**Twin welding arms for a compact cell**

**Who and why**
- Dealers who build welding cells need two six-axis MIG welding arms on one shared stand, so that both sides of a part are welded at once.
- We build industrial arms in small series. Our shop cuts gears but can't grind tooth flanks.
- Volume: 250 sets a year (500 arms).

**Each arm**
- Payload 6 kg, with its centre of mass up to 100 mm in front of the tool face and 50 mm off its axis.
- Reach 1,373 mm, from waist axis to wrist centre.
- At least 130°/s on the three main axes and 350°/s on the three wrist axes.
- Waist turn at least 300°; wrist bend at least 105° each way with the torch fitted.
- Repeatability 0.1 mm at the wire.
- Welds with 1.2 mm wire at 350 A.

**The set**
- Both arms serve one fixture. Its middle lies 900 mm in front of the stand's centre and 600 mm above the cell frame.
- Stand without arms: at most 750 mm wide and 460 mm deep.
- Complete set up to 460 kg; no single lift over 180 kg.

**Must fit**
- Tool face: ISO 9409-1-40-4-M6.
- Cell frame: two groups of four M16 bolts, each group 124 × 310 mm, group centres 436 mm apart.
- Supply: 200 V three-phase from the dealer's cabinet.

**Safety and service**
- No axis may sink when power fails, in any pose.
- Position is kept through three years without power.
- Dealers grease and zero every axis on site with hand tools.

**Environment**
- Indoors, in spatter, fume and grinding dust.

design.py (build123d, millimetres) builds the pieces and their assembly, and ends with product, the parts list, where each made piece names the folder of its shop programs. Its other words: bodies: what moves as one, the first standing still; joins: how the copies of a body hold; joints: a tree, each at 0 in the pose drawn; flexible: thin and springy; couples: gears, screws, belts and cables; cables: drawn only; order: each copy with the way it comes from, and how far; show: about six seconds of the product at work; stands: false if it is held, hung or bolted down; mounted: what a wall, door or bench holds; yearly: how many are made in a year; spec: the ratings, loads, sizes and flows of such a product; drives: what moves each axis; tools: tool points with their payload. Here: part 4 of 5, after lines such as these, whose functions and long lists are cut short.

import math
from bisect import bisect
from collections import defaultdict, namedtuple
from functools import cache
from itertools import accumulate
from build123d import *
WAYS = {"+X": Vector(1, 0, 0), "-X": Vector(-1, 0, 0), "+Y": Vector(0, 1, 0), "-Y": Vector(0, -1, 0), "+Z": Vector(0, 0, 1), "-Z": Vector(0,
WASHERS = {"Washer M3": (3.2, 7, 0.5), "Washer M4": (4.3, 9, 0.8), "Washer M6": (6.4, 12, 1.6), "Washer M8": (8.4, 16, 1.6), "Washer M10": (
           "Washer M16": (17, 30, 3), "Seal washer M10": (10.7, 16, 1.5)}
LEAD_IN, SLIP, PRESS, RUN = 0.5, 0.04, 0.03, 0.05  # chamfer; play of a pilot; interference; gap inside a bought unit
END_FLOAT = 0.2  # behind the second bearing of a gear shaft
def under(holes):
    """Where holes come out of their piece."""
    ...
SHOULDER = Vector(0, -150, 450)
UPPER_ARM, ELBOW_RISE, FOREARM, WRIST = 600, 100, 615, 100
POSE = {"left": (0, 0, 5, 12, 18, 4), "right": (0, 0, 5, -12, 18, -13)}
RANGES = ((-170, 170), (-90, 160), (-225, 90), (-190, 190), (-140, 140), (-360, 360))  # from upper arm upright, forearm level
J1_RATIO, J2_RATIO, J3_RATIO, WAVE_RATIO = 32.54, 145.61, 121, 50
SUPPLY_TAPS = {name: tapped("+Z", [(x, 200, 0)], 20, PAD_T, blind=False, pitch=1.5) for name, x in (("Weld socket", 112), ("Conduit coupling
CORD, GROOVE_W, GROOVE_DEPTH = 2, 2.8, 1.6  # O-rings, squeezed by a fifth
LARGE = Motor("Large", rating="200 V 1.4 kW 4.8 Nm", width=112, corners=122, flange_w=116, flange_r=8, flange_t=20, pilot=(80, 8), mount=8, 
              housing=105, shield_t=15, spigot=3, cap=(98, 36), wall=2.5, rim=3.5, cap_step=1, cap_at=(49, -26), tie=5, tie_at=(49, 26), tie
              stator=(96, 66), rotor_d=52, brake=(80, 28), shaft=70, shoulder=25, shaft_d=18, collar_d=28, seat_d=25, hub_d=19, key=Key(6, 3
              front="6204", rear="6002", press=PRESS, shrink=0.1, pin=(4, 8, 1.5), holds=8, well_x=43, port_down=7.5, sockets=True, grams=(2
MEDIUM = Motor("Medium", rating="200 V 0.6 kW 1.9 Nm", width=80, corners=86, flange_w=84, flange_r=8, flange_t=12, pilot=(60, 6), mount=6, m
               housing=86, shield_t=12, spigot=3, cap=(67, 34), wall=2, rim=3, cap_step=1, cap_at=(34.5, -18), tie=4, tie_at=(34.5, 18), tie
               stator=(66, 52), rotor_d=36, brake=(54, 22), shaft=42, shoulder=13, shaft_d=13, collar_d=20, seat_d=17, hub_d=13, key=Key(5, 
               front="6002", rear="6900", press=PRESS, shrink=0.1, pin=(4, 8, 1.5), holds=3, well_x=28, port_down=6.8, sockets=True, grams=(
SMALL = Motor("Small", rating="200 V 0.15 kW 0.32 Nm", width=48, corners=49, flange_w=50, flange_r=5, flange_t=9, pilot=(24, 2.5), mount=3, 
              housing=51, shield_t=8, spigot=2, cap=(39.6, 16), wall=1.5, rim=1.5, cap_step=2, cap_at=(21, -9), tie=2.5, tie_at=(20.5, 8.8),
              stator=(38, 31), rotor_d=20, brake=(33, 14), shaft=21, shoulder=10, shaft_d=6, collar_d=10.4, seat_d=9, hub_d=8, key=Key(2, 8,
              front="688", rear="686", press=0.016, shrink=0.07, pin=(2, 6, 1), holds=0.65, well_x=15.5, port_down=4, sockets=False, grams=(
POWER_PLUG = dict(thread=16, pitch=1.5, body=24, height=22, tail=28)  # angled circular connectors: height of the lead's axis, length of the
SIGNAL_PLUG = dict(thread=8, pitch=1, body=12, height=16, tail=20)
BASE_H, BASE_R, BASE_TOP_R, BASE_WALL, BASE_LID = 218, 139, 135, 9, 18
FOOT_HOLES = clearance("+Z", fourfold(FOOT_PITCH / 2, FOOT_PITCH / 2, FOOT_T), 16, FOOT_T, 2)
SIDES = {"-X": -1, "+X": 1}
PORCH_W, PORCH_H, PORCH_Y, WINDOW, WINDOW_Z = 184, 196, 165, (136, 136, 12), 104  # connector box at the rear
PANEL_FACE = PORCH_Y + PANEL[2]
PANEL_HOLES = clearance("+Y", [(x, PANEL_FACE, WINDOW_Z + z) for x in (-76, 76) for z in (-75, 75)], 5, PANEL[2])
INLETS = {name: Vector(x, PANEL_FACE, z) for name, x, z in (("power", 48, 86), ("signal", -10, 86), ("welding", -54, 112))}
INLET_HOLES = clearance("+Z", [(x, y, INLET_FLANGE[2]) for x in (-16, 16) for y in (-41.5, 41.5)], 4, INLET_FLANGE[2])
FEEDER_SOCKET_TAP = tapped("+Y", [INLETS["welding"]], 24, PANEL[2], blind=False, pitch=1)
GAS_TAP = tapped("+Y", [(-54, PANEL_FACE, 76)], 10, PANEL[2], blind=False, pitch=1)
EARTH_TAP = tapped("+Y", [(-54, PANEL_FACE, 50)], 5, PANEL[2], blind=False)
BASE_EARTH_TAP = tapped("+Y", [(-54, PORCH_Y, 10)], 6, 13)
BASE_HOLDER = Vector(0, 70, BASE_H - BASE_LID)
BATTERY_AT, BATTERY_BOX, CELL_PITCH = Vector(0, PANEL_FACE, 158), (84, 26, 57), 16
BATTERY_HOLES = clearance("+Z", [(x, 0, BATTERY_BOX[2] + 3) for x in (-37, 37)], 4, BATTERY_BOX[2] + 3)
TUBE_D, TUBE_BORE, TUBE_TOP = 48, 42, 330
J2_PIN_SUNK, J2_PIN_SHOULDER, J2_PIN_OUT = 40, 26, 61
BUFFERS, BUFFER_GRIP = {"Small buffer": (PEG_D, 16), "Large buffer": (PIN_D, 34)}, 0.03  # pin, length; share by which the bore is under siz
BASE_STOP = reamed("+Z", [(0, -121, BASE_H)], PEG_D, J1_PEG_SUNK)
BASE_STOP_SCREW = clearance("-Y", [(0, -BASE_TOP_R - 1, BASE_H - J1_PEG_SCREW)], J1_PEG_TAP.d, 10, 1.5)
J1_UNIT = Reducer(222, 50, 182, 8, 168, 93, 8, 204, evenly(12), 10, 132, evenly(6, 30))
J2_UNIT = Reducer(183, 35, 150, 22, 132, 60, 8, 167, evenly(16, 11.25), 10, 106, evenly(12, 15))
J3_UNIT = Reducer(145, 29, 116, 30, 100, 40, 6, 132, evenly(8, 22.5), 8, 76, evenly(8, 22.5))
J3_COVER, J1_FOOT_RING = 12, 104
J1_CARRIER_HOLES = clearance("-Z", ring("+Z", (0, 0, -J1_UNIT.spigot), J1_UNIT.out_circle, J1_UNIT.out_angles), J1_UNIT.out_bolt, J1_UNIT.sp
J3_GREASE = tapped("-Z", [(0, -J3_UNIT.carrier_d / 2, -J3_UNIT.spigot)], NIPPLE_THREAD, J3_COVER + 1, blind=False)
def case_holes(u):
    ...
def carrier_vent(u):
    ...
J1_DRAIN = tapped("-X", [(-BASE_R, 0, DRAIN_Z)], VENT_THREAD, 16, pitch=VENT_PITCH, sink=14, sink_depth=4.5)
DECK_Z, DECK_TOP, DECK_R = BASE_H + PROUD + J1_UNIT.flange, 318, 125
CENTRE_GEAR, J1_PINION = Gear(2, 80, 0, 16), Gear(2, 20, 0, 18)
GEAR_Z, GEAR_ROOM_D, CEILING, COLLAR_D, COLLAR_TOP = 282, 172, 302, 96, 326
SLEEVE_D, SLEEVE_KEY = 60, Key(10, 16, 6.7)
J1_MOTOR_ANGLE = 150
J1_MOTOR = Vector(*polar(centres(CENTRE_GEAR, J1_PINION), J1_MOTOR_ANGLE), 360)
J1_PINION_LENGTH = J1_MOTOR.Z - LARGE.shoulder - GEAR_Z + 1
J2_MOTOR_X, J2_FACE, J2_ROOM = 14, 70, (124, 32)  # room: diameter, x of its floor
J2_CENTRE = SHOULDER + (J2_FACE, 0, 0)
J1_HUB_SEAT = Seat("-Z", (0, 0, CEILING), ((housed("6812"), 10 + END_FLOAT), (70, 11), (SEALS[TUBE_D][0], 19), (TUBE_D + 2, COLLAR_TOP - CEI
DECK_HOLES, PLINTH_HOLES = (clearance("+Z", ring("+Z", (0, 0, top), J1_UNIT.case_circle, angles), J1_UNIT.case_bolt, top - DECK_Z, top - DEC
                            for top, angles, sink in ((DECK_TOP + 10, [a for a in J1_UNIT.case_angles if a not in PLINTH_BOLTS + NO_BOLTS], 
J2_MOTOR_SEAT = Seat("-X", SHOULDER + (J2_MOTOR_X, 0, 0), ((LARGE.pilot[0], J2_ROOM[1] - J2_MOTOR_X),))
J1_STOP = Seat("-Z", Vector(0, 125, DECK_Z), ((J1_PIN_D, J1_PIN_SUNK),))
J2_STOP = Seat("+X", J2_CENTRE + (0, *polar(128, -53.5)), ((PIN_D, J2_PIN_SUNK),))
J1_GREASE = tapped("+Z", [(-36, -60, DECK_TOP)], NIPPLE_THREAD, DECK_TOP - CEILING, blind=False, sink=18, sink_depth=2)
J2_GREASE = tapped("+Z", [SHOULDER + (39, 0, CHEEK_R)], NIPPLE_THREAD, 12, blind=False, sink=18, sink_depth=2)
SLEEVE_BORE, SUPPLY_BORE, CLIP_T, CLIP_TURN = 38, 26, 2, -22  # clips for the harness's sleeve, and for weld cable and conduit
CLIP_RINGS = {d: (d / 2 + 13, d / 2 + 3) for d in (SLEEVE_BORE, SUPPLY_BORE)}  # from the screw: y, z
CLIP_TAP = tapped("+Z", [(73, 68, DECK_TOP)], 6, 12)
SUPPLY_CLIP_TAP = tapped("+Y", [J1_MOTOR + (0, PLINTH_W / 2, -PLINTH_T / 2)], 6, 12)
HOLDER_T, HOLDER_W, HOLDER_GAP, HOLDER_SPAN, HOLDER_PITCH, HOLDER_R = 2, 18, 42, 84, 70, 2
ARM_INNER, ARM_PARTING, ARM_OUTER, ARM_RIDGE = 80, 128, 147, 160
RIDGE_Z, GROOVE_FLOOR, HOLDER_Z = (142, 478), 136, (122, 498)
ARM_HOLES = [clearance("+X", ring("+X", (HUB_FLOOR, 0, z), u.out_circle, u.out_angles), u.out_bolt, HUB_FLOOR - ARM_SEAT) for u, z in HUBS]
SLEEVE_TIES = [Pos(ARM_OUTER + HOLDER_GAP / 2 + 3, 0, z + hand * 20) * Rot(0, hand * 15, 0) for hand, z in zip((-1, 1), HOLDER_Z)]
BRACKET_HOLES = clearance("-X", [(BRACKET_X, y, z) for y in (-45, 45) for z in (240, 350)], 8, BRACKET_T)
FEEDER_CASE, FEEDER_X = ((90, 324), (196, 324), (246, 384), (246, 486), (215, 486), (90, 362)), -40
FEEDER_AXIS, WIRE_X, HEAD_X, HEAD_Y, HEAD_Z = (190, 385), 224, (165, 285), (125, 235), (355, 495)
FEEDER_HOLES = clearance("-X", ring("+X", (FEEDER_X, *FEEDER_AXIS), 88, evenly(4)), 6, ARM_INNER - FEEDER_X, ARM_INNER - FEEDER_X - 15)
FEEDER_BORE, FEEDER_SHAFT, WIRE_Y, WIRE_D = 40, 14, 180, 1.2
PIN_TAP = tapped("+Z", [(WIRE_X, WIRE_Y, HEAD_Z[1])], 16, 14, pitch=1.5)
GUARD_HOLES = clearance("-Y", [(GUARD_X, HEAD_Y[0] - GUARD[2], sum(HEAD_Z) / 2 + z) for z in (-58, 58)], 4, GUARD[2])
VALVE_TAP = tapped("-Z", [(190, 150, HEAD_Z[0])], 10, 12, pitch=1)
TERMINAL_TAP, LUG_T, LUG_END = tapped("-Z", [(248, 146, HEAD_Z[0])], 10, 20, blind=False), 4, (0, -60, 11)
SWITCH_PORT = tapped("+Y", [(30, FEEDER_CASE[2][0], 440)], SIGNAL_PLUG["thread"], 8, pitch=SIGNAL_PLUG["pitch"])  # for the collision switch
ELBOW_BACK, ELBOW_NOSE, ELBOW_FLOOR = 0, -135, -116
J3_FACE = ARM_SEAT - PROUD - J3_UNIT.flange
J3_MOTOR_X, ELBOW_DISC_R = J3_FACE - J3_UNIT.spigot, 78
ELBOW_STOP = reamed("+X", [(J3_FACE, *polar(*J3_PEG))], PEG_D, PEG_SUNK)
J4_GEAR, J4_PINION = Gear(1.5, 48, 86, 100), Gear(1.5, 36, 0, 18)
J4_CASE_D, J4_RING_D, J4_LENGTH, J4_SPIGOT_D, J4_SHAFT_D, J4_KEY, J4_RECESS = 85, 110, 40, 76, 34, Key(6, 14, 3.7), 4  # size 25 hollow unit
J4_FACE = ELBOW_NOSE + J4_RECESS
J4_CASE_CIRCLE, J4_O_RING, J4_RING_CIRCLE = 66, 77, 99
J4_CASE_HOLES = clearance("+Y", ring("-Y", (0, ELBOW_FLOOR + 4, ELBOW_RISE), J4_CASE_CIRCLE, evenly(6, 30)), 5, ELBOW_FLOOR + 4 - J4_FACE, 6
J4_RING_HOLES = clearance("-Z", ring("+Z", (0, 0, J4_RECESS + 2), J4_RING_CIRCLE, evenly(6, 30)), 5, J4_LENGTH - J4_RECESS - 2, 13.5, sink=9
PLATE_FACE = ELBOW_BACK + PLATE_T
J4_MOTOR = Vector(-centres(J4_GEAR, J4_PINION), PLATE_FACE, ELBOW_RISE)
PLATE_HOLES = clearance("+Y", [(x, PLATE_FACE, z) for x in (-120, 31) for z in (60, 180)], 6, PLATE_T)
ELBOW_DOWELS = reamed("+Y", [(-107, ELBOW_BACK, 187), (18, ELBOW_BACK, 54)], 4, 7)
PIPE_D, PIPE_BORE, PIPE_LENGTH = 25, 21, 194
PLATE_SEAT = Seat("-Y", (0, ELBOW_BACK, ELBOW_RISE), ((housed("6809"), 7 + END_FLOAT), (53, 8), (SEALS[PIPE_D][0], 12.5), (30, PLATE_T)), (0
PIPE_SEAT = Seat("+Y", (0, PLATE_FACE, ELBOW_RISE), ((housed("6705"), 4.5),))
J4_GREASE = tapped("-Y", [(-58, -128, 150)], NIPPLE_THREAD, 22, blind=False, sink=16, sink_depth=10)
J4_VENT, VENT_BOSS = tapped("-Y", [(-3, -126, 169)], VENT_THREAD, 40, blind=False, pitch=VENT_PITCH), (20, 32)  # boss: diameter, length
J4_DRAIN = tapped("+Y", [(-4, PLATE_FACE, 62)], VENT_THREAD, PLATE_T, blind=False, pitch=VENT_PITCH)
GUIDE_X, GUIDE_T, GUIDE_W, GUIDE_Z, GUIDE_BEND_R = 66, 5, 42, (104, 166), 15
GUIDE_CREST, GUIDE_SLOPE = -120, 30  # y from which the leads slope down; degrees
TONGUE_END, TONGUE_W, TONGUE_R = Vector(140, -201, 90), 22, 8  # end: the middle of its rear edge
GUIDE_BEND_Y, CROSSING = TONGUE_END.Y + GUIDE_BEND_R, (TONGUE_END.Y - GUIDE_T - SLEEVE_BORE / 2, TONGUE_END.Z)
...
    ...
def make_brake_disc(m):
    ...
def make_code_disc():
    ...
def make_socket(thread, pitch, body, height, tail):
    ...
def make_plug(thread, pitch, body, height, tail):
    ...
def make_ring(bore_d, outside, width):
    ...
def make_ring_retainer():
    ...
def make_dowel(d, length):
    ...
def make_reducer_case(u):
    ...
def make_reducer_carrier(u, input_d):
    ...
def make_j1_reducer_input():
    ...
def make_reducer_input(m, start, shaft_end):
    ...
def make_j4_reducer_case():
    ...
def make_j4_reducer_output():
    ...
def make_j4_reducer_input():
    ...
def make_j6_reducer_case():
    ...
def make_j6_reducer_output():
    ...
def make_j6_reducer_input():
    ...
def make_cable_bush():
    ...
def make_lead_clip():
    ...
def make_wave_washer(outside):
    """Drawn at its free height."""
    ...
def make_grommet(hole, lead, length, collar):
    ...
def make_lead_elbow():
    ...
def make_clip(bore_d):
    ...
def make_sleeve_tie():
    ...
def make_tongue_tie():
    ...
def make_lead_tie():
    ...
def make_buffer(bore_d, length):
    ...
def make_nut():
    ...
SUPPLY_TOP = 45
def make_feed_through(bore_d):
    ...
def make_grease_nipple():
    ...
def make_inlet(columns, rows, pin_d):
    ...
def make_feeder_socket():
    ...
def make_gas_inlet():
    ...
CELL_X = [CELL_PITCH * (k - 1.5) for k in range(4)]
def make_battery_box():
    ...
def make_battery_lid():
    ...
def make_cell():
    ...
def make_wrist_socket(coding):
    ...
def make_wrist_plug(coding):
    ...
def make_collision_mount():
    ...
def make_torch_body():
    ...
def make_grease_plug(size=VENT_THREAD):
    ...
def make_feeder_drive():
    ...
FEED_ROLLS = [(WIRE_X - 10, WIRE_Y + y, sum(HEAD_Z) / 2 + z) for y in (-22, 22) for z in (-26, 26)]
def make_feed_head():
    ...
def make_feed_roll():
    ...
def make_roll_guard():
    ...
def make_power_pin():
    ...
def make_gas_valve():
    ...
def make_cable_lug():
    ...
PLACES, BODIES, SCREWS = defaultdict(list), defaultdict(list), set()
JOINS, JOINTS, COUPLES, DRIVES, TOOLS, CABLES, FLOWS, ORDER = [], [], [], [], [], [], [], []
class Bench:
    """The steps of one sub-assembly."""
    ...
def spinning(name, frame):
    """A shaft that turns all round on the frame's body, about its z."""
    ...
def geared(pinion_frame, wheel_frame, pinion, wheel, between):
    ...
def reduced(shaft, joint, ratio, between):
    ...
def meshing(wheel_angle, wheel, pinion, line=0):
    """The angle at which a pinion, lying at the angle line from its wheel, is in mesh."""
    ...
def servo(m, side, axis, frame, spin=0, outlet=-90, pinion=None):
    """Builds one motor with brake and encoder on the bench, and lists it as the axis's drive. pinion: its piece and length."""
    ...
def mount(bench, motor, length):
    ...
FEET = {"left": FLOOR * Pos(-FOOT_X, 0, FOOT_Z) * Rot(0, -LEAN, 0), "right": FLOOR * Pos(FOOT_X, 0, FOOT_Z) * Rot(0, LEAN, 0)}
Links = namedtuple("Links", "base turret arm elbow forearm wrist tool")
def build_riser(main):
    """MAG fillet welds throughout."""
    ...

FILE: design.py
def skeleton(side):
    frames = [FEET[side]]
    chain = (("turret", (0, 0, 0), "+Z", DECK_Z - 13), ("upper arm", SHOULDER, "+X", J2_FACE + 13), ("elbow", (0, 0, UPPER_ARM), "+X", J3_FACE + 13),
             ("forearm", (0, -FOREARM, ELBOW_RISE), "+Y", ROOT + 23), ("wrist", (0, 0, 0), "+X", 0), ("tool", (0, 0, 0), "+Y", -J6_FLANGE - 5))
    for k, (link, shift, axis, bearing) in enumerate(chain):
        angle = POSE[side][k]
        frame = (frames[-1] * Pos(Vector(shift)) * Rot(*(WAYS[axis] * angle))).on(f"{side} {link}")
        JOINTS.append({"name": f"{side} J{k + 1}", "type": "hinge", "on": frames[-1].body, "moves": frame.body, "at": frame.point(WAYS[axis] * bearing),
                       "axis": frame.way(axis), "range": [end - angle for end in RANGES[k]]})
        frames.append(frame)
    return Links(*frames)


def build_waist(main, side, links):
    base, turret = links.base, links.turret
    foot = Bench(f"{side} base casting")
    casting = foot.put(("Base", base))
    foot.put(("Cable tube", base), join=(casting, "press"))
    foot.fittings("J1 stop peg", base, BASE_STOP, 50)
    foot.screws(base, BASE_STOP_SCREW, 6, 16)
    foot.fittings("Grease plug", base, J1_DRAIN)
    foot.holder(base.face("-Z", BASE_HOLDER), 270)
    main.take(foot, base)
    main.washered(base, FOOT_HOLES, 16, 40)
    for name, hole in SUPPLY_TAPS.items():
        main.fittings(name, base, hole, 25)
    main.o_ring(J1_FOOT_RING, base.up(BASE_H + GROOVE_DEPTH), 130)
    unit = turret.face("-Z", (0, 0, DECK_Z))
    centre = spinning(f"{side} centre gear", turret.up(GEAR_Z))
    _, carrier, sleeve = main.put(("J1 reducer case", unit), ("J1 reducer carrier", base.face("-Z", (0, 0, DECK_Z))), ("J1 reducer input", unit.on(centre.body)), way="-Z", travel=130)
    main.washered(base.face("-Z", (0, 0, DECK_Z)), J1_CARRIER_HOLES, 10, 60, "Seal washer")
    main.o_ring(J1_UNIT.spigot_d + 2 * CORD, turret.up(DECK_Z))
    wheel = main.put(("Centre gear", centre), join=(sleeve, "press"))  # gear and bearing are warmed and drop on, so no force passes the reducer
    main.bearing("6812", turret.up(CEILING), centre.body, sleeve)
    bench = Bench(f"{side} turret casting")
    housing = bench.put(("Turret", turret))
    bench.put((f"Lip seal {TUBE_D}", turret.face("-Z", (0, 0, CEILING + J1_HUB_SEAT.steps[2][1]))), join=(housing, "press"))
    j1_stop, j2_stop = (turret.face(stop.way, stop.centre) for stop in (J1_STOP, J2_STOP))
    bench.pressed("J1 stop pin", j1_stop, housing)
    j2_pin = bench.pressed("J2 stop pin", j2_stop, housing)
    main.take(bench, turret, travel=120)
    for holes in (DECK_HOLES, PLINTH_HOLES):
        main.screws(turret, holes, 8, 55)
    main.pressed("Large buffer", j2_stop.up(J2_PIN_SHOULDER), j2_pin)
    for inlet in (J1_GREASE, J2_GREASE):
        main.fittings("Grease nipple", turret, inlet)
    main.put(("Supply clip", turret.face("+Y", SUPPLY_CLIP_TAP.points[0], 180)))
    main.screws(turret * Pos(0, CLIP_T, 0), SUPPLY_CLIP_TAP, 6, 12)
    main.put(("Harness clip", turret.face("+Z", CLIP_TAP.points[0], CLIP_TURN)))
    main.screws(turret.up(CLIP_T), CLIP_TAP, 6, 12)
    motor = servo(LARGE, side, 1, turret.face("+Z", J1_MOTOR, 90), meshing(0, CENTRE_GEAR, J1_PINION, J1_MOTOR_ANGLE) - 90, 90, ("J1 pinion", J1_PINION_LENGTH))
    mount(main, motor, 30)
    reduced(centre.body, f"{side} J1", -J1_RATIO, [sleeve, carrier])  # the carrier stands, so the case runs against the input
    geared(motor.rotor, centre, J1_PINION, CENTRE_GEAR, [motor.pinion, wheel])
    panel = Bench(f"{side} panel")
    panel.put(("Connector panel", base))
    for name in ("Power", "Signal"):
        inlet = base.face("+Y", INLETS[name.lower()])
        panel.put((f"{name} inlet", inlet))
        panel.screws(inlet, INLET_HOLES, 4, 8)
    panel.fittings("Feeder socket", base, FEEDER_SOCKET_TAP)
    panel.fittings("Gas inlet", base, GAS_TAP)
    panel.screws(base, EARTH_TAP, 5, 12)
    panel.put(("Earth nut", base.face("-Y", under(EARTH_TAP)[0])))
    main.take(panel, base, "+Y")
    main.screws(base, PANEL_HOLES, 5, 16)
    main.washered(base, BASE_EARTH_TAP, 6, 12)
    box = base.face("+Y", BATTERY_AT)
    main.put(("Battery box", box))
    main.put(*[("Cell", box * Pos(x, 0, BATTERY_BOX[2] - 50.6)) for x in CELL_X])
    main.put(("Battery lid", box))
    main.screws(box, BATTERY_HOLES, 4, 65)
    return motor


def build_shoulder(main, side, links):
    turret, arm = links.turret, links.arm
    unit = turret.face("+X", J2_CENTRE)
    motor = servo(LARGE, side, 2, turret.face("-X", J2_MOTOR_SEAT.centre, 90), -90, 90)
    bench = Bench(f"{side} J2 reducer")
    _, carrier, sleeve = bench.put(("J2 reducer case", unit), ("J2 reducer carrier", arm.face("+X", (J2_FACE, 0, 0))), ("J2 reducer input", unit.on(motor.rotor.body)))
    bench.o_ring(J2_UNIT.spigot_d + 2 * CORD, unit.face("-Z"))
    bench.fittings("Grease plug", arm.face("+X", (J2_FACE, 0, 0)), carrier_vent(J2_UNIT))
    main.take(bench, unit)
    main.screws(unit, case_holes(J2_UNIT), 8, 40)
    main.put(("Upper arm", arm), way="+X")
    main.washered(arm, ARM_HOLES[0], 10, 35)
    mount(main, motor, 30)
    reduced(motor.rotor.body, f"{side} J2", -J2_RATIO, [sleeve, carrier])
    for z in HOLDER_Z:
        main.holder(arm.face("+X", (ARM_OUTER, 0, z)))
    main.ties("Sleeve tie", [arm * place for place in SLEEVE_TIES])
    return motor

def build_elbow(main, side, links, forearm_unit):
    elbow, bench = links.elbow, Bench(f"{side} elbow unit")
    housing = bench.put(("Elbow housing", elbow))
    stop = elbow.face("+X", ELBOW_STOP.points[0])
    bench.pressed("Small buffer", stop, bench.pressed("Stop peg", stop, housing))
    bench.fittings("Grease nipple", elbow, J4_GREASE)
    bench.fittings("Grease plug", elbow, J4_VENT)
    spindle = spinning(f"{side} J4 spindle", elbow.face("+Y", (0, ELBOW_BACK, ELBOW_RISE)))
    unit, output = elbow.face("-Y", (0, J4_FACE, ELBOW_RISE)), links.forearm.face("-Y", (0, ROOT + J4_LENGTH, 0))
    wave = Bench(f"{side} J4 reducer")
    _, ring_copy, shaft = wave.put(("J4 reducer case", unit), ("J4 reducer output", output), ("J4 reducer input", unit.on(spindle.body)))
    wave.take(forearm_unit, output)
    wave.screws(output, J4_RING_HOLES, 5, 30)
    wave.o_ring(J4_O_RING, unit.face("-Z"))
    # Retaining compound seals the pipe in, and sets once the bearing in the motor plate has centred its far end.
    pipe = wave.put(("J4 cable pipe", output.face("-Z", (0, 0, J4_LENGTH))), travel=90, join=(ring_copy, "glue"))
    bench.take(wave, unit, travel=190)
    bench.screws(elbow, J4_CASE_HOLES, 5, 20, 130)
    gear = Bench(f"{side} J4 gear")
    wheel = gear.put(("J4 spindle gear", spindle.up(SPINDLE_Y - ELBOW_BACK)))
    gear.bearing("6809", spindle.on(elbow.body), spindle.body, wheel)
    bench.take(gear, spindle, travel=150)  # it slides on the input's key by hand, and stands between the input's shoulder and the motor plate
    bench.dowels(elbow, ELBOW_DOWELS, housing)
    lid = Bench(f"{side} J4 plate")
    plate = lid.put(("J4 motor plate", elbow))
    lid.pressed(f"Lip seal {PIPE_D}", elbow.face("-Y", PLATE_SEAT.centre).up(-PLATE_SEAT.steps[2][1]), plate)
    lid.fittings("Grease plug", elbow, J4_DRAIN)
    bench.take(lid, elbow, "+Y")
    bench.screws(elbow, PLATE_HOLES, 6, 30)
    bench.bearing("6705", elbow.face("+Y", PIPE_SEAT.centre).up(END_FLOAT - PIPE_SEAT.steps[0][1]), output.body, pipe)
    bench.holder(elbow.face("+Y", ELBOW_HOLDER, 90))
    roll = servo(MEDIUM, side, 4, elbow.face("+Y", J4_MOTOR, -90), meshing(0, J4_GEAR, J4_PINION, 180) + 90, -90, ("J4 pinion", J4_PINION_LENGTH))
    mount(bench, roll, 20)
    reduced(spindle.body, f"{side} J4", -WAVE_RATIO, [shaft, ring_copy])
    geared(roll.rotor, spindle, J4_PINION, J4_GEAR, [roll.pinion, wheel])
    unit = elbow.face("+X", (J3_FACE, 0, 0))
    lift = servo(MEDIUM, side, 3, elbow.face("-X", (J3_MOTOR_X, 0, 0)), 0, 90)
    reducer = Bench(f"{side} J3 reducer")
    _, carrier, sleeve = reducer.put(("J3 reducer case", unit), ("J3 reducer carrier", links.arm.face("+X", (J3_FACE, 0, UPPER_ARM))), ("J3 reducer input", unit.on(lift.rotor.body)))
    reducer.o_ring(J3_UNIT.spigot_d + 2 * CORD, unit.face("-Z"))
    reducer.fittings("Grease nipple", unit, J3_GREASE)
    reducer.fittings("Grease plug", links.arm.face("+X", (J3_FACE, 0, UPPER_ARM)), carrier_vent(J3_UNIT))
    bench.take(reducer, unit)
    bench.screws(unit, case_holes(J3_UNIT), 6, 35)
    mount(bench, lift, 20)
    reduced(lift.rotor.body, f"{side} J3", J3_RATIO, [sleeve, carrier])
    main.take(bench, elbow, "-X")
    main.washered(links.arm, ARM_HOLES[1], 8, 35)
    guide = main.put(("Harness guide", elbow), way="+X", travel=100)  # over the leads, once they lie in the groove
    main.screws(elbow, GUIDE_HOLES, 5, 16)
    main.ties("Lead tie", [(elbow * GUIDE_RAMP).face("+Y", (0, -LEAD_TIE, 0), 90)], guide)
    main.ties("Tongue tie", [elbow.face("+X", (x, *CROSSING), 180) for x in TONGUE_TIES], guide)
    return lift, roll


def build_wrist(bench, side, links, trunnion):
    """The J6 drive goes in from the front once the housing hangs in the fork. Its plugs go first, out through the trunnion, and the leads are drawn after them."""
    wrist, tool = links.wrist.face("-Y"), links.tool.face("-Y")
    drive, wave = Bench(f"{side} J6 drive"), Bench(f"{side} J6 reducer")
    drive.put(("J6 motor adapter", wrist))
    motor = servo(SMALL, side, 6, wrist.face("-Z", (0, 0, WRIST_FRONT)), outlet=180)  # the encoder's lead leaves along the channel
    mount(drive, motor, 16)
    bench.take(drive, wrist)
    bench.pressed("Cable bush", links.wrist.face("+X"), trunnion)
    _, output, generator = wave.put(("J6 reducer case", wrist), ("J6 reducer output", tool), ("J6 reducer input", wrist.on(motor.rotor.body)))
    wave.o_ring(J6_O_RING, wrist.face("-Z", (0, 0, J6_FACE)))
    for port in J6_GREASE:
        wave.fittings("Grease plug", wrist, port)
    bench.take(wave, wrist, travel=60)
    bench.screws(wrist, J6_HOLES, 4, 30)
    bench.dowels(tool, J6_OUT_DOWEL, output)
    flange = bench.put(("Tool flange", tool))
    bench.screws(tool, FLANGE_HOLES, 4, 12)
    bench.dowels(tool, FLANGE_DOWEL, flange)
    reduced(motor.rotor.body, f"{side} J6", -WAVE_RATIO, [generator, output])
    TOOLS.append({"on": flange, "at": tool.point((0, 0, WRIST)), "payload_kg": 6})
    return motor


def split_ring(bench, wheel, count):
    """Lays the springs in their pockets in the wheel's face at the frame, and the ring and its retainer over them."""
    seats = [(wheel * place).face("+Y") for place in spring_pockets(count, 0, -RING_SPRING["fitted_length"] / 2)]
    bench.put(*[("Ring spring", at) for at in seats], way="-Y", travel=15)
    bench.put(("J5 split ring", wheel * Rot(0, 0, RING_TWIST)), travel=20)  # sprung against the pinion's far flank, it runs with its wheel
    bench.put(("Ring retainer", wheel.up(RING_RECESS[1] + (RETAINER_GROOVE - RETAINER[2]) / 2)), travel=20)


def lay_shaft(name, frame, wheel):
    """A pinion shaft with its wheel pressed on."""
    bench = Bench(name)
    shaft = bench.put(("J5 pinion shaft", frame))
    bench.key(WHEEL_KEY, WHEEL_BORE, frame.up(WHEEL_KEY_Z), shaft)
    return bench, shaft, bench.pressed(wheel, frame.up(WHEEL_Z), shaft)


def build_forearm(side, links):
    forearm, wrist, bench = links.forearm, links.wrist, Bench(f"{side} forearm unit")
    casting = bench.put(("Forearm", forearm))
    for way in SIDES:
        bench.pressed(f"Lip seal {TRUNNION_D}", forearm.face(way).up(FORK_HALF + LEAD_IN), casting)
    housing = bench.put(("Wrist housing", wrist.face("-Y")), travel=120)
    bench.dowels(wrist.face("-Y"), WRIST_DOWEL, housing)
    # Two equal pinion shafts, the first turned end for end; the first wheel lies under the second.
    second_angle = meshing(RING_TWIST / 2 - POSE[side][4], J5_OUTPUT, J5_PINION)
    first_angle = meshing(RING_TWIST / 2 + second_angle, J5_SECOND, J5_PINION)
    second = spinning(f"{side} J5 second shaft", forearm.face("-X", (LAY_W - SIDE, SECOND_Y, 0), second_angle))
    first = spinning(f"{side} J5 first shaft", forearm.face("-X", (LAY_W - SIDE, FIRST_Y, 0), first_angle))
    covered = bench.bearing("6900", second.on(forearm.body), second.body)
    output = Bench(f"{side} J5 output")
    wheel = output.put(("J5 output wheel", wrist.face("-X")))
    output.bearing("6807", forearm.face("-X").up(SIDE - 7), wrist.body, wheel, "-Z")
    split_ring(output, wrist.face("-X").up(J5_OUTPUT.z1), OUTPUT_SPRINGS)
    bench.take(output, forearm, "-X")
    bench.screws(wrist.face("-X"), J5_OUTPUT_HOLES, 5, 30)
    idler = Bench(f"{side} J5 trunnion")
    trunnion = idler.put(("Wrist trunnion", wrist.face("+X")))
    idler.put(("Bearing shim", wrist.face("+X").up(SIDE)), way="-Z")
    idler.bearing("6807", forearm.face("+X").up(SIDE - 7), wrist.body, trunnion, "-Z")
    bench.take(idler, forearm, "+X")
    bench.screws(wrist.face("+X"), TRUNNION_HOLES, 4, 30)
    twist = build_wrist(bench, side, links, trunnion)
    cluster, first_shaft, first_wheel = lay_shaft(f"{side} J5 first cluster", first.face("-Z", (0, 0, LAY_LENGTH)), "J5 first wheel")
    cluster.bearing("6900", first.on(forearm.body), first.body, first_shaft, "-Z")
    bench.take(cluster, first, travel=50)
    cluster, second_shaft, second_wheel = lay_shaft(f"{side} J5 second cluster", second, "J5 second wheel")
    split_ring(cluster, second.up(WHEEL_Z + J5_SECOND.z1), SECOND_SPRINGS)
    cluster.bearing("6900", second.on(forearm.body).up(LAY_LENGTH - LAY_W), second.body, second_shaft)
    bench.take(cluster, second, travel=50)
    last = bench.bearing("6900", first.on(forearm.body).up(LAY_LENGTH - LAY_W), first.body)  # it overhangs the second wheel
    JOINS.extend([[covered, second_shaft, "glue"], [last, first_shaft, "glue"]])  # retaining compound, which sets before the grease goes in
    bend = servo(SMALL, side, 5, forearm.face("+X", J5_MOTOR), -meshing(first_angle, J5_FIRST, J5_MOTOR_PINION), 0, ("J5 motor pinion", J5_MOTOR_PINION.z1))
    mount(bench, bend, 16)
    bench.dowels(forearm, FOREARM_DOWELS, casting)
    bench.put(("Gear cover", forearm), way="-X")
    bench.screws(forearm, COVER_HOLES["-X"], 4, 20)
    bench.fittings("Grease nipple", forearm, J5_GREASE)
    bench.fittings("Grease plug", forearm, J5_VENT)
    geared(second, forearm.face("+X").on(f"{side} J5"), J5_PINION, J5_OUTPUT, [second_shaft, wheel])
    geared(first, second, J5_PINION, J5_SECOND, [first_shaft, second_wheel])
    geared(bend.rotor, first, J5_MOTOR_PINION, J5_FIRST, [bend.pinion, first_wheel])
    for kind, p in zip(("Wrist", "Wrist signal") * 2, JUNCTION_TAPS.points):
        socket = bench.put((f"{kind} socket", forearm.face("+X", p)))
        bench.put((f"{kind} plug", forearm.face("+X", p)), way="-X", travel=12, join=(socket, "press"))  # a latch holds it
    bench.screws(forearm * Pos(JUNCTION[2] - JUNCTION_SINK, 0, 0), JUNCTION_TAPS, 3, 14)
    bench.washered(forearm, FOREARM_EARTH_TAP, 3, 6)
    bench.fittings("Lead clip", forearm, LEAD_CLIP_TAP)
    bench.washered(forearm * Pos(LEAD_CLIP[2], 0, 0), LEAD_CLIP_TAP, 3, 8)
    bench.put(("Cable cover", forearm), way="+X")
    bench.screws(forearm, COVER_HOLES["+X"], 4, 20)
    return bench, bend, twist


def build_torch(main, side, links):
    flange = links.tool.face("-Y").up(WRIST)
    disc = main.put(("Insulating disc", flange))
    main.fittings("Washer M6", flange, INSULATOR_HOLES)
    main.screws(flange.up(1.6), INSULATOR_HOLES, 6, 16)
    main.dowels(flange, INSULATOR_DOWELS, disc)
    collision_mount = main.put(("Collision mount", flange))
    main.screws(flange, MOUNT_HOLES, 5, 20)
    main.dowels(flange, MOUNT_DOWELS, collision_mount)
    saddle = main.put(("Torch saddle", flange))
    main.screws(flange, SADDLE_HOLES, 6, 16)
    torch, bench = flange * Plane((0, 0, TORCH_AT), (0, 0, 1), (0, 1, 0)).location, Bench(f"{side} torch")
    body, socket = bench.put(("Torch body", torch), ("Torch socket", torch))
    bench.put((f"O-ring {NECK_D}x{CORD}", torch.up(SOCKET_RING_Z)), way="-Z")
    neck, top = Bench(f"{side} neck"), torch.up(NECK_TOP)
    conductor = neck.put(("Torch neck", top))
    neck.slide("Neck jacket", top, neck.slide("Neck sleeve", top, conductor))
    neck.key(NECK_KEY, NECK_D, torch.up(NECK_KEY_Z), conductor)
    bench.take(neck, torch, "-Z")
    bench.screws(torch, NECK_SCREWS, 5, 12)
    JOINS.append([conductor, socket, "clamp"])
    end = torch.up(NECK_TOP) * NECK_END
    bench.put(("Gas diffuser", end))
    bench.fittings("Contact tip", end, TIP_TAP)
    bench.put(("Nozzle bush", end), travel=80)
    bench.put(("Gas nozzle", end), travel=80)
    tip_back = (end, (0, 0, DIFFUSER_END - 7), "+Z")
    cable(4, "steel", (torch, (0, 0, HANDLE_TOP), "-Z"), (torch, (0, 0, NECK_TOP - NECK_RUN[0]), "-Z"), (end, (0, 0, -NECK_RUN[1]), "+Z"), tip_back)
    cable(WIRE_D, "copper", tip_back, (end, (0, 0, DIFFUSER_END + 40), "+Z"))
    main.take(bench, flange)
    cap = main.put(("Torch clamp cap", flange))
    main.screws(flange, CLAMP_HOLES, 4, 16)
    JOINS.extend([[body, saddle, "clamp"], [body, cap, "clamp"]])
    FLOWS.append({"of": "shielding gas", "bar": 0.1, "in": torch.point((3.2, 0, HANDLE_TOP - 12)), "out": end.point((7, 0, NOZZLE.inside[-1][1] - 14)), "bore": GAS_HOLES[0].d})
    return torch


def build_feeder(main, side, arm):
    bench = Bench(f"{side} feeder")
    bench.put(("Feeder bracket", arm))
    bench.put(("Feeder drive", arm), way="-X")
    bench.put(("Feed head", arm), *[("Feed roll", arm.face("+X", p)) for p in FEED_ROLLS], way="+X")
    bench.screws(arm, FEEDER_HOLES, 6, 25)
    cable(WIRE_D, "copper", *[(arm, (WIRE_X, WIRE_Y, z), "+Z") for z in HEAD_Z])
    bench.put(("Roll guard", arm), way="-Y")
    bench.washered(arm, GUARD_HOLES, 4, 10)
    bench.fittings("Power pin", arm, PIN_TAP)
    bench.fittings("Cable lug", arm, TERMINAL_TAP)
    bench.washered(arm * Pos(0, 0, -LUG_T), TERMINAL_TAP, 10, 20)
    bench.fittings("Gas valve", arm, VALVE_TAP)
    port = arm.face("+Y", SWITCH_PORT.points[0], -90)
    bench.pressed("Signal plug", port, bench.put(("Signal socket", port)))
    main.take(bench, arm, "+Y", 150)
    main.screws(arm, BRACKET_HOLES, 8, 20)


def cable(d, finish, *stations):
    CABLES.append({"d": d, "finish": finish, "through": [[frame.body, frame.point(p), frame.way(way)] for frame, p, way in stations]})


def backward(station):
    frame, p, way = station
    return frame, p, tuple(-WAYS[way])


def strand(route, u, v):
    """One lead's stations in a bundle: u along each station's side direction."""
    out = []
    for frame, p, way, side in route:
        along = Vector(WAYS.get(way, way)).normalized()
        across = along.cross(Vector(WAYS.get(side, side))).normalized()
        out.append((frame, Vector(p) + across.cross(along) * u + across * v, way))
    return out


def spiral(side, links, coil):
    """A J6 lead's stations from the trunnion's bush to the clip."""
    hub, (_, inner, start, _) = links.wrist * Rot(coil.angle, 0, 0), COIL_RISE[-1]
    sweep, count = COIL_END - POSE[side][4] - coil.angle - start, 16
    at = lambda angle: (hub * Rot(angle, 0, 0)).on(links.forearm.body)
    clipped = LEAD_CLIP_TAP.points[0] + (JUNCTION[2] / 2 + coil.in_clip[0], 0, LEAD_CLIP_REACH + coil.in_clip[1])
    return [*((hub, (x, GRIP_R, 0), "+X") for x in GRIP_X),
            *((at(angle), (coil.x - drop * coil.d, r * coil.d, 0), way) for drop, r, angle, way in COIL_RISE),
            *((at(start + sweep * k / count), (coil.x, inner * coil.d + (COIL_R - inner * coil.d) * k / count, 0), (0, 0.03, 1)) for k in range(1, count + 1)),
            (links.forearm, (coil.x - 5, 8, coil.in_clip[1] + 1 - COIL_R), (-0.25, 1, 0.35)), *((links.forearm, clipped + (0, s * LEAD_CLIP[1] / 2, 0), "+Y") for s in (-1, 1))]


# The torch cable is 1320 long, enough for bends of 3.5 diameters with the wrist bent 38 degrees down
Arch = namedtuple("Arch", "on_arm on_elbow swing sweep")  # two stations; the plane and the angle of its bow into the torch
TORCH_CABLE_D, TORCH_BOW_R = 28, 85
TORCH_CABLE = {"left": Arch(((245, 30, 780), (-0.2, -0.95, 0.25)), ((190, -260, 220), (-0.15, -1, 0.1)), -20, 120),
               "right": Arch(((190, -25, 770), (-0.35, -0.95, 0.15)), ((105, -260, 210), (-0.3, -0.95, 0.1)), -10, 130)}


def torch_arch(side, links, torch):
    """The torch cable's stations between the feeder and the torch."""
    arch = TORCH_CABLE[side]
    bow = torch * Rot(0, 0, arch.swing) * Pos(-TORCH_BOW_R, 0, HANDLE_TOP)
    return [(links.arm, *arch.on_arm, "+X"), (links.elbow, *arch.on_elbow, "+X"),
            *((bow * Rot(0, -angle, 0), (TORCH_BOW_R, 0, 0), "-Z", "+Y") for angle in (arch.sweep, arch.sweep / 2))]


def lay_cables(side, links, motors, torch):
    base, turret, arm, elbow, forearm, wrist, tool = links
    j1, j2, j3, j4, j5, j6 = motors
    held, grey, black, earth = ARM_OUTER + HOLDER_GAP / 2, "#9a98a0 rubber", "black rubber", "#9bc41e rubber"
    clip, strapped = turret.face("+Z", CLIP_TAP.points[0], CLIP_TURN), BASE_HOLDER - (0, 0, HOLDER_GAP / 2 + 3)
    waist = [(base, strapped + (0, 10, 0), "-Y", "+X"), (base, strapped - (0, 24, 0), "-Y", "+X"), (base, (0, 0, BASE_H - 8), "+Z", "+X"), (turret, (0, 0, TUBE_TOP + 10), "+Z", "+X")]
    deck = [(turret, (8, 48, 408), (0.25, 1, 0), "+X"), (turret, (22, 104, 378), (0.45, 0.35, -0.8), (1, -0.4, 0.4))]
    shoulder = [*((clip, (x, *CLIP_RINGS[SLEEVE_BORE]), "+X", "+Z") for x in (-10, 10)), (turret, (165, 10, 328), (0.55, -0.85, 0), "+Z"),
                (turret, (222, -105, 395), (0.1, -0.55, 0.8), (-0.7, 0.6, 0.4)),
                (arm * SLEEVE_TIES[0], (0, 0, 0), "+Z", "+Y"), (arm, (held, 0, HOLDER_Z[0] + 16), "+Z", "+Y")]
    groove_run = [(arm, (held - 16, 0, z), "+Z", "+Y") for z in (215, 405)]
    over_elbow = [(arm, (held, 0, HOLDER_Z[1] - 16), "+Z", "+Y"), (arm * SLEEVE_TIES[1], (0, 0, 0), "+Z", "+Y"),  # a free loop, all of it outside the arm
                  (arm, (210, -4, UPPER_ARM - 5), (0.2, -0.35, 1), (-0.4, 1, 0.4)), (elbow, (215, -95, 52), (0, -1, 0.2), (-1, 0, 0.6)),
                  (elbow, (200, -190, 72), (-0.5, -0.85, 0.25), (-0.85, 0.45, 0)), *((elbow, (x, *CROSSING), "-X", "+Y") for x in (TONGUE_TIES[1] + 6, TONGUE_TIES[0] - 8))]
    side_by_side = [(elbow, (GUIDE_X - 2, GUIDE_BEND_Y - 12, TONGUE_END.Z + 6), (-0.3, 1, 0.35), "+X"),
                    *((elbow * GUIDE_RAMP, (-LEADS_T / 2, -y, 0), "+Y", "+X") for y in (LEAD_TIE + 16, 14)),
                    *((elbow, (GUIDE_X - LEADS_T / 2, y, LEAD_GROOVE_Z), "+Y", "+X") for y in (GUIDE_CREST + 14, ELBOW_BACK + 2)),
                    (elbow, ELBOW_HOLDER + (-8, 30, 0), (-0.8, 0.6, 0), "+Y")]
    to_arm = waist + deck + shoulder
    to_elbow = to_arm + groove_run + over_elbow
    through_j4 = [(elbow, (20, 66, 146), (-0.5, 0.85, 0), (0.85, 0.5, 0)), (elbow, (4, 86, 122), (-0.2, 0, -1), "+X"), (elbow, (0, 58, ELBOW_RISE), "-Y", "+X"),
                  (elbow, (0, PLATE_FACE + 6, ELBOW_RISE), "-Y", "+X"), (forearm, (0, ROOT - 12, 0), "-Y", "+X"), (forearm, (6, 230, 0), "-Y", "+X")]
    channel = {"power": [(wrist, (26, -1, 0), "+X")], "signal": [(wrist, (29, 5, -1), (1, -0.9, -0.2))], "earth": [(wrist, (27, -13, -1), "+Y"), (wrist, (30, -6, -1.5), (1, 1, 0))]}
    lane = lambda v: strand(side_by_side, 0, v)
    port = lambda name, u, v: (base, INLETS[name] + (u * 0.8, -10, v * 1.5), "-Y")

    def lead(d, inlet, route, u, v, *rest):
        cable(d, black if inlet != "signal" else "#2f6b3c rubber", port(inlet, u, v), *strand(route, u, v), *rest)

    lead(8, "power", waist, -9, 12, (turret, (-8, 40, 452), (0, 0.8, 0.6)), (turret, (-14, 104, 462), (-0.4, 1, 0)), j1.power)
    lead(4.5, "signal", waist, -16, 6, (turret, (-16, 30, 478), (0, 0.7, 0.7)), (turret, (-20, 100, 493), (-0.3, 1, 0)), j1.signal)
    lead(8, "power", waist, -8, -13, (turret, (-36, -44, 378), (-0.7, -0.7, 0)), j2.power)
    lead(4.5, "signal", waist, -16, -7, (turret, (-50, -30, 390), (-0.85, -0.5, 0)), j2.signal)
    lead(6.5, "power", to_elbow, 2, 9, *lane(17), (elbow, (24, 50, 80), (-0.1, 0.2, -1)), j3.power)
    lead(4.5, "signal", to_elbow, 8, 5.5, *lane(11.3), (elbow, (18, 62, 82), (-0.2, 0.2, -1)), (elbow, (-25, 74, 52), (-1, -0.1, -0.2)), j3.signal)
    lead(6.5, "power", to_elbow, 2, -9, *lane(-17), (elbow, (24, 52, 166), (-0.6, 0.7, 0.3)), j4.power)
    lead(4.5, "signal", to_elbow, 8, -5.5, *lane(-11.3), (elbow, (26, 78, 158), (-0.4, 0.9, 0.1)), j4.signal)
    level, over = SIDE + JUNCTION[2] / 2, SIDE + 16  # of the wrist sockets, and above them
    for motor, hand, sockets in ((j5, 1, JUNCTION_TAPS.points[:2]), (j6, -1, JUNCTION_TAPS.points[2:])):
        for d, inlet, end, u, v, passage, at in zip((4, 3), ("power", "signal"), (motor.power, motor.signal), (2.2, -2.2), (6.9, 3.2), (19, 13), sockets):
            lead(d, inlet, to_elbow, u, 2.2 * hand, *lane(v * hand), *strand(through_j4, u, 2.2 * hand),
                 (forearm, (24, 172, hand * passage), (0.5, -0.85, 0)), (forearm, (SIDE - 3, 149, hand * passage), (0.6, -0.8, 0)),
                 (forearm, (level, 116, at.Z), "-Y"), (forearm, (level, at.Y + JUNCTION[0][1], at.Z), "-Y"))
            plug = (level, at.Y + JUNCTION_PLUG[0][0], at.Z)
            if motor is j6:
                cable(d, black, backward(end), *channel[inlet], *spiral(side, links, COILS[inlet]), (forearm, plug, "+Y"))
                continue
            across = Vector(over - level, 0, -5.5 * d)
            back = [(forearm, plug, "-Y"), (forearm, across / 2 + plug - (0, across.length / 2, 0), tuple(across)), *((forearm, across + plug + (0, y, 0), "+Y") for y in (0, 42))]
            if inlet == "signal":
                cable(d, black, *back, (forearm, (57, 144, -3), (-0.5, 0.85, 0.1)), (forearm, (38, 163, 0), (-1, 0.1, 0)), end)
            else:
                cable(d, black, *back, (forearm, (52, 146, 4.5), (-0.6, 0.8, 0)), (forearm, (16, 176, 1), (-1, 0, -0.1)), (forearm, (2, 162, 0), "-Y"), end)
    bond = FOREARM_EARTH_TAP.points[0] + (2, 0, 0)
    cable(3, earth, (base, under(EARTH_TAP)[0] - (0, 7, 0), "-Y"), *strand(to_elbow, -6, 0), *lane(0), *strand(through_j4, -6, 0), (forearm, (28, 176, -7), (0.5, -0.85, 0)),
          (forearm, (SIDE - 2, 146, -6), (0.5, -0.85, 0)), (forearm, bond + (0, 2.5, 0), "-Y"))
    cable(3, earth, (forearm, bond + (0, 2.5, 0), "+Y"), (forearm, (SIDE - 7, 144, -3), (-0.5, 0.85, 0)), (forearm, (26, 166, -8), (-1, 0.3, 0)),
          (forearm, (-10, 166, -6), (-1, -0.1, 0.2)), j5.earth)
    cable(3, earth, backward(j6.earth), *channel["earth"], *spiral(side, links, COILS["earth"]), (forearm, (level - 2, 50, -15), (0.1, 1, 0)),
          (forearm, (over - 3, 72, -15), (0.1, 1, 0)), (forearm, (over - 3, 93, -12), (0, 1, 0.6)), (forearm, bond + (1.5, 1, -2), (-1, 0, 0.8)))
    lead(6, "welding", to_arm, -8, 4, (arm, (172, 30, 205), (0, 0.7, 0.7)), (arm, (130, 150, 262), (-0.6, 0.7, 0)), (arm, (40, 185, FEEDER_CASE[0][1]), "+Z"))
    cable(3, "#b02020 rubber", (base, BATTERY_AT, "-Y"), (base, BATTERY_AT + (-10, -36, -25), (-0.3, 0, -1)), (base, port("signal", -14, 15)[1], "+Y"))
    cable(4, earth, port("power", 0, -17), (base, (0, PORCH_Y - 40, 52), "-X"), (base, under(EARTH_TAP)[0] - (0, 7, 0), "+Y"))
    cable(4, earth, (base, EARTH_TAP.points[0] + (0, 3, -4), "-Z"), (base, (BASE_EARTH_TAP.points[0].X, PANEL_FACE + 3, 24), "-Z"),
          (base, BASE_EARTH_TAP.points[0] + (0, 6, 5), (0, -0.4, -1)))
    valve = VALVE_TAP.points[0]
    cable(6, "#2a5fb0 rubber", (base, GAS_TAP.points[0] - (0, 8, 0), "-Y"), *strand(to_arm, -8, -4), (arm, (184, 50, 196), (0.1, 0.9, 0.4)), (arm, valve - (0, 0, 90), "+Z"))
    cable(4, black, (arm, (20, 160, FEEDER_CASE[0][1]), "-Z"), (arm, (150, 215, 255), "+X"), (arm, (275, 185, 285), (0.2, -0.9, 0.4)), (arm, valve + (52, 0, -52), "-X"))
    for sleeve in (shoulder, over_elbow):
        cable(SLEEVE_BORE, grey, *strand(sleeve, 0, 0))
    arch = torch_arch(side, links, torch)
    cable(TORCH_CABLE_D, black, (arm, PIN_TAP.points[0] + (0, 0, 56), "+Z"), *strand(arch, 0, 0), (torch, (0, 0, HANDLE_TOP), "-Z"))
    switch = SWITCH_PORT.points[0] + (SIGNAL_PLUG["tail"], SIGNAL_PLUG["height"], 0)
    cable(4, black, (arm, switch, "+X"), (arm, switch + (60, 0, 10), (1, 0, 0.4)), (arm, (HEAD_X[0] + 20, HEAD_Y[1] + 15, HEAD_Z[1] + 12), (0.7, -0.35, 0.6)),
          (arm, (WIRE_X + 14, WIRE_Y + 20, HEAD_Z[1] + 80), (0.3, -0.3, 1)), *strand(arch[:-1], 17, 0), (tool, (0, -WRIST - 35, MOUNT_D / 2), "-Z"))
    # Weld cable and wire conduit: one bow from the pad to the clip on the turret for the waist's turn, and a second to the feed head for the shoulder's.
    guide, lug = turret.face("+Y", SUPPLY_CLIP_TAP.points[0], 180), arm.face("-Z", TERMINAL_TAP.points[0])
    feeder_ends = ([(arm, (228, 380, 300), (0.2, -1, 0.4)), (lug, LUG_END, "+Y")],
                   [(arm, (195, 380, 235), (0.3, -1, 0)), (arm, (WIRE_X - 4, 235, 262), (0.1, -0.8, 0.6)), (arm, (WIRE_X, WIRE_Y, HEAD_Z[0]), "+Z")])
    for d, u, hole, feeder_end in zip((16, 9), (-4.5, 8), SUPPLY_TAPS.values(), feeder_ends):
        x, (y, z) = hole.points[0].X, CLIP_RINGS[SUPPLY_BORE]
        cable(d, black, (base, hole.points[0] + (0, 0, SUPPLY_TOP), "+Z"), (base, (0.8 * x, 310, 135), "+Y"), (base, (0.4 * x - 30, 510, 230), "+Z"),
              (base, (-110, 400, 350 + u), (-0.3, -1, 0.2)), (turret, (-165, 200, 372 + u), "-Y"), (guide, (0, y + u, z), "-X"), (turret, (-12, 205, 380 + u), (0.15, 1, 0.1)),
              (turret, (60 + u, 420, 450), (0.3, 0.8, 0.5)), (arm, (150 + 2 * u, 580, 170), (0.3, -0.6, 0.75)), *feeder_end)

def build():
    main = Bench()
    build_riser(main)
    for side in POSE:
        links = skeleton(side)
        lower = build_waist(main, side, links), build_shoulder(main, side, links)
        forearm_unit, *wrist_motors = build_forearm(side, links)
        motors = [*lower, *build_elbow(main, side, links, forearm_unit), *wrist_motors]
        build_feeder(main, side, links.arm)
        lay_cables(side, links, motors, build_torch(main, side, links))


build()


def copies(piece, name):
    return [place * piece for place in PLACES[name]]


if __name__ == "__main__":
    assembly = Compound(children=[
        *copies(make_riser_shelf(), "Riser shelf"),  # Riser shelf
        *copies(make_riser_column(), "Riser column"),  # Riser column
        *copies(make_riser_leg(), "Riser leg"),  # Riser leg
        *copies(make_riser_sole(), "Riser sole"),  # Riser sole
        *copies(make_riser_gable(), "Riser gable"),  # Riser gable
        *copies(make_riser_pad(), "Riser pad"),  # Riser pad
        *copies(make_left_riser_pad(), "Left riser pad"),  # Left riser pad
        *copies(make_station_plate(), "Station plate"),  # Station plate
        *copies(make_base(), "Base"),  # Base
        *copies(make_cable_tube(), "Cable tube"),  # Cable tube
        *copies(make_harness_holder(), "Harness holder"),  # Harness holder
        *copies(make_harness_guide(), "Harness guide"),  # Harness guide
        *copies(make_centre_gear(), "Centre gear"),  # Centre gear
        *copies(make_turret(), "Turret"),  # Turret
        *copies(make_stop_peg(), "Stop peg"),  # Stop peg
        *copies(make_j1_stop_peg(), "J1 stop peg"),  # J1 stop peg
        *copies(make_j1_stop_pin(), "J1 stop pin"),  # J1 stop pin
        *copies(make_j2_stop_pin(), "J2 stop pin"),  # J2 stop pin
        *copies(make_motor_flange(LARGE), "Large motor flange"),  # Large motor flange
        *copies(make_motor_shaft(LARGE), "Large motor shaft"),  # Large motor shaft
        *copies(make_motor_housing(LARGE), "Large motor housing"),  # Large motor housing
        *copies(make_motor_shield(LARGE), "Large motor shield"),  # Large motor shield
        *copies(make_encoder_board(), "Encoder board"),  # Encoder board
        *copies(make_encoder_cap(LARGE), "Large encoder cap"),  # Large encoder cap
        *copies(make_j1_pinion(), "J1 pinion"),  # J1 pinion
        *copies(make_connector_panel(), "Connector panel"),  # Connector panel
        *copies(make_upper_arm(), "Upper arm"),  # Upper arm
        *copies(make_elbow_housing(), "Elbow housing"),  # Elbow housing
        *copies(make_j4_cable_pipe(), "J4 cable pipe"),  # J4 cable pipe
        *copies(make_j4_spindle_gear(), "J4 spindle gear"),  # J4 spindle gear
        *copies(make_j4_motor_plate(), "J4 motor plate"),  # J4 motor plate
        *copies(make_motor_flange(MEDIUM), "Medium motor flange"),  # Medium motor flange
        *copies(make_motor_shaft(MEDIUM), "Medium motor shaft"),  # Medium motor shaft
        *copies(make_motor_housing(MEDIUM), "Medium motor housing"),  # Medium motor housing
        *copies(make_motor_shield(MEDIUM), "Medium motor shield"),  # Medium motor shield
        *copies(make_encoder_cap(MEDIUM), "Medium encoder cap"),  # Medium encoder cap
        *copies(make_j4_pinion(), "J4 pinion"),  # J4 pinion
        *copies(make_forearm(), "Forearm"),  # Forearm
        *copies(make_wrist_housing(), "Wrist housing"),  # Wrist housing
        *copies(make_j6_motor_adapter(), "J6 motor adapter"),  # J6 motor adapter
        *copies(make_motor_flange(SMALL), "Small motor flange"),  # Small motor flange
        *copies(make_motor_shaft(SMALL), "Small motor shaft"),  # Small motor shaft
        *copies(make_motor_housing(SMALL), "Small motor housing"),  # Small motor housing
        *copies(make_motor_shield(SMALL), "Small motor shield"),  # Small motor shield
        *copies(make_encoder_cap(SMALL), "Small encoder cap"),  # Small encoder cap
        *copies(make_tool_flange(), "Tool flange"),  # Tool flange
        *copies(make_j5_output_wheel(), "J5 output wheel"),  # J5 output wheel
        *copies(make_wrist_trunnion(), "Wrist trunnion"),  # Wrist trunnion
        *copies(make_j5_pinion_shaft(), "J5 pinion shaft"),  # J5 pinion shaft
        *copies(make_j5_first_wheel(), "J5 first wheel"),  # J5 first wheel
        *copies(make_j5_second_wheel(), "J5 second wheel"),  # J5 second wheel
        *copies(make_j5_split_ring(), "J5 split ring"),  # J5 split ring
        *copies(make_ring_spring(), "Ring spring"),  # Ring spring
        *copies(make_j5_motor_pinion(), "J5 motor pinion"),  # J5 motor pinion
        *copies(make_gear_cover(), "Gear cover"),  # Gear cover
        *copies(make_cable_cover(), "Cable cover"),  # Cable cover
        *copies(make_feeder_bracket(), "Feeder bracket"),  # Feeder bracket
        *copies(make_insulating_disc(), "Insulating disc"),  # Insulating disc
        *copies(make_torch_saddle(), "Torch saddle"),  # Torch saddle
        *copies(make_torch_neck(), "Torch neck"),  # Torch neck
        *copies(make_neck_jacket(), "Neck jacket"),  # Neck jacket
        *copies(make_gas_diffuser(), "Gas diffuser"),  # Gas diffuser
        *copies(make_gas_nozzle(), "Gas nozzle"),  # Gas nozzle
        *copies(make_torch_clamp_cap(), "Torch clamp cap"),  # Torch clamp cap
        *copies(make_ring(*WASHERS["Washer M16"]), "Washer M16"),  # Washer M16
        *copies(make_feed_through(13), "Weld socket"),  # Weld socket
        *copies(make_feed_through(5), "Conduit coupling"),  # Conduit coupling
        *copies(make_reducer_case(J1_UNIT), "J1 reducer case"),  # J1 reducer case
        *copies(make_reducer_carrier(J1_UNIT, SLEEVE_D + 8), "J1 reducer carrier"),  # J1 reducer carrier
        *copies(make_j1_reducer_input(), "J1 reducer input"),  # J1 reducer input
        *copies(make_ring(*WASHERS["Seal washer M10"]), "Seal washer M10"),  # Seal washer M10
        *copies(make_grease_nipple(), "Grease nipple"),  # Grease nipple
        *copies(make_grease_plug(), "Grease plug"),  # Grease plug
        *copies(make_clip(SLEEVE_BORE), "Harness clip"),  # Harness clip
        *copies(make_clip(SUPPLY_BORE), "Supply clip"),  # Supply clip
        *copies(make_sleeve_tie(), "Sleeve tie"),  # Sleeve tie
        *copies(make_tongue_tie(), "Tongue tie"),  # Tongue tie
        *copies(make_lead_tie(), "Lead tie"),  # Lead tie
        *copies(make_buffer(*BUFFERS["Small buffer"]), "Small buffer"),  # Small buffer
        *copies(make_buffer(*BUFFERS["Large buffer"]), "Large buffer"),  # Large buffer
        *copies(make_rotor(LARGE), "Large rotor"),  # Large rotor
        *copies(make_stator(LARGE), "Large stator"),  # Large stator
        *copies(make_brake(LARGE), "Large brake"),  # Large brake
        *copies(make_brake_disc(LARGE), "Large brake disc"),  # Large brake disc
        *copies(make_wave_washer(32), "Wave washer 32"),  # Wave washer 32
        *copies(make_grommet(4, 2, 2, 4.6), "Ribbon grommet"),  # Ribbon grommet
        *copies(make_code_disc(), "Code disc"),  # Code disc
        *copies(make_socket(**POWER_PLUG), "Power socket"),  # Power socket
        *copies(make_plug(**POWER_PLUG), "Power plug"),  # Power plug
        *copies(make_socket(**SIGNAL_PLUG), "Signal socket"),  # Signal socket
        *copies(make_plug(**SIGNAL_PLUG), "Signal plug"),  # Signal plug
        *copies(make_inlet(4, 6, 2.5), "Power inlet"),  # Power inlet
        *copies(make_inlet(6, 7, 1.6), "Signal inlet"),  # Signal inlet
        *copies(make_feeder_socket(), "Feeder socket"),  # Feeder socket
        *copies(make_gas_inlet(), "Gas inlet"),  # Gas inlet
        *copies(make_nut(), "Earth nut"),  # Earth nut
        *copies(make_ring(*WASHERS["Washer M6"]), "Washer M6"),  # Washer M6
        *copies(make_battery_box(), "Battery box"),  # Battery box
        *copies(make_cell(), "Cell"),  # Cell
        *copies(make_battery_lid(), "Battery lid"),  # Battery lid
        *copies(make_reducer_case(J2_UNIT), "J2 reducer case"),  # J2 reducer case
        *copies(make_reducer_carrier(J2_UNIT, LARGE.shaft_d + 13), "J2 reducer carrier"),  # J2 reducer carrier
        *copies(make_reducer_input(LARGE, -30, J2_MOTOR_X + LARGE.shaft - J2_FACE), "J2 reducer input"),  # J2 reducer input
        *copies(make_ring(*WASHERS["Washer M10"]), "Washer M10"),  # Washer M10
        *copies(make_j4_reducer_case(), "J4 reducer case"),  # J4 reducer case
        *copies(make_j4_reducer_output(), "J4 reducer output"),  # J4 reducer output
        *copies(make_j4_reducer_input(), "J4 reducer input"),  # J4 reducer input
        *copies(make_dowel(2, 6), "Dowel 2x6"),  # Dowel 2x6
        *copies(make_dowel(4, 8), "Dowel 4x8"),  # Dowel 4x8
        *copies(make_dowel(4, 12), "Dowel 4x12"),  # Dowel 4x12
        *copies(make_dowel(6, 12), "Dowel 6x12"),  # Dowel 6x12
        *copies(make_dowel(12, 24), "Dowel 12x24"),  # Dowel 12x24
        *copies(make_rotor(MEDIUM), "Medium rotor"),  # Medium rotor
        *copies(make_stator(MEDIUM), "Medium stator"),  # Medium stator
        *copies(make_brake(MEDIUM), "Medium brake"),  # Medium brake
        *copies(make_brake_disc(MEDIUM), "Medium brake disc"),  # Medium brake disc
        *copies(make_wave_washer(22), "Wave washer 22"),  # Wave washer 22
        *copies(make_reducer_case(J3_UNIT), "J3 reducer case"),  # J3 reducer case
        *copies(make_reducer_carrier(J3_UNIT, MEDIUM.shaft_d + 13), "J3 reducer carrier"),  # J3 reducer carrier
        *copies(make_reducer_input(MEDIUM, -16, J3_MOTOR_X + MEDIUM.shaft - J3_FACE), "J3 reducer input"),  # J3 reducer input
        *copies(make_ring(*WASHERS["Washer M8"]), "Washer M8"),  # Washer M8
        *copies(make_rotor(SMALL), "Small rotor"),  # Small rotor
        *copies(make_stator(SMALL), "Small stator"),  # Small stator
        *copies(make_brake(SMALL), "Small brake"),  # Small brake
        *copies(make_brake_disc(SMALL), "Small brake disc"),  # Small brake disc
        *copies(make_wave_washer(13), "Wave washer 13"),  # Wave washer 13
        *copies(make_grommet(5, 4, 4, 8), "Lead grommet"),  # Lead grommet
        *copies(make_lead_elbow(), "Lead elbow"),  # Lead elbow
        *copies(make_j6_reducer_case(), "J6 reducer case"),  # J6 reducer case
        *copies(make_j6_reducer_output(), "J6 reducer output"),  # J6 reducer output
        *copies(make_j6_reducer_input(), "J6 reducer input"),  # J6 reducer input
        *copies(make_cable_bush(), "Cable bush"),  # Cable bush
        *copies(make_lead_clip(), "Lead clip"),  # Lead clip
        *copies(make_ring_retainer(), "Ring retainer"),  # Ring retainer
        *copies(make_ring(*SHIM), "Bearing shim"),  # Bearing shim
        *copies(make_wrist_socket(1), "Wrist socket"),  # Wrist socket
        *copies(make_wrist_socket(-1), "Wrist signal socket"),  # Wrist signal socket
        *copies(make_wrist_plug(1), "Wrist plug"),  # Wrist plug
        *copies(make_wrist_plug(-1), "Wrist signal plug"),  # Wrist signal plug
        *copies(make_feeder_drive(), "Feeder drive"),  # Feeder drive
        *copies(make_feed_head(), "Feed head"),  # Feed head
        *copies(make_feed_roll(), "Feed roll"),  # Feed roll
        *copies(make_roll_guard(), "Roll guard"),  # Roll guard
        *copies(make_ring(*WASHERS["Washer M4"]), "Washer M4"),  # Washer M4
        *copies(make_ring(*WASHERS["Washer M3"]), "Washer M3"),  # Washer M3
        *copies(make_power_pin(), "Power pin"),  # Power pin
        *copies(make_gas_valve(), "Gas valve"),  # Gas valve
        *copies(make_cable_lug(), "Cable lug"),  # Cable lug
        *copies(make_collision_mount(), "Collision mount"),  # Collision mount
        *copies(make_torch_body(), "Torch body"),  # Torch body
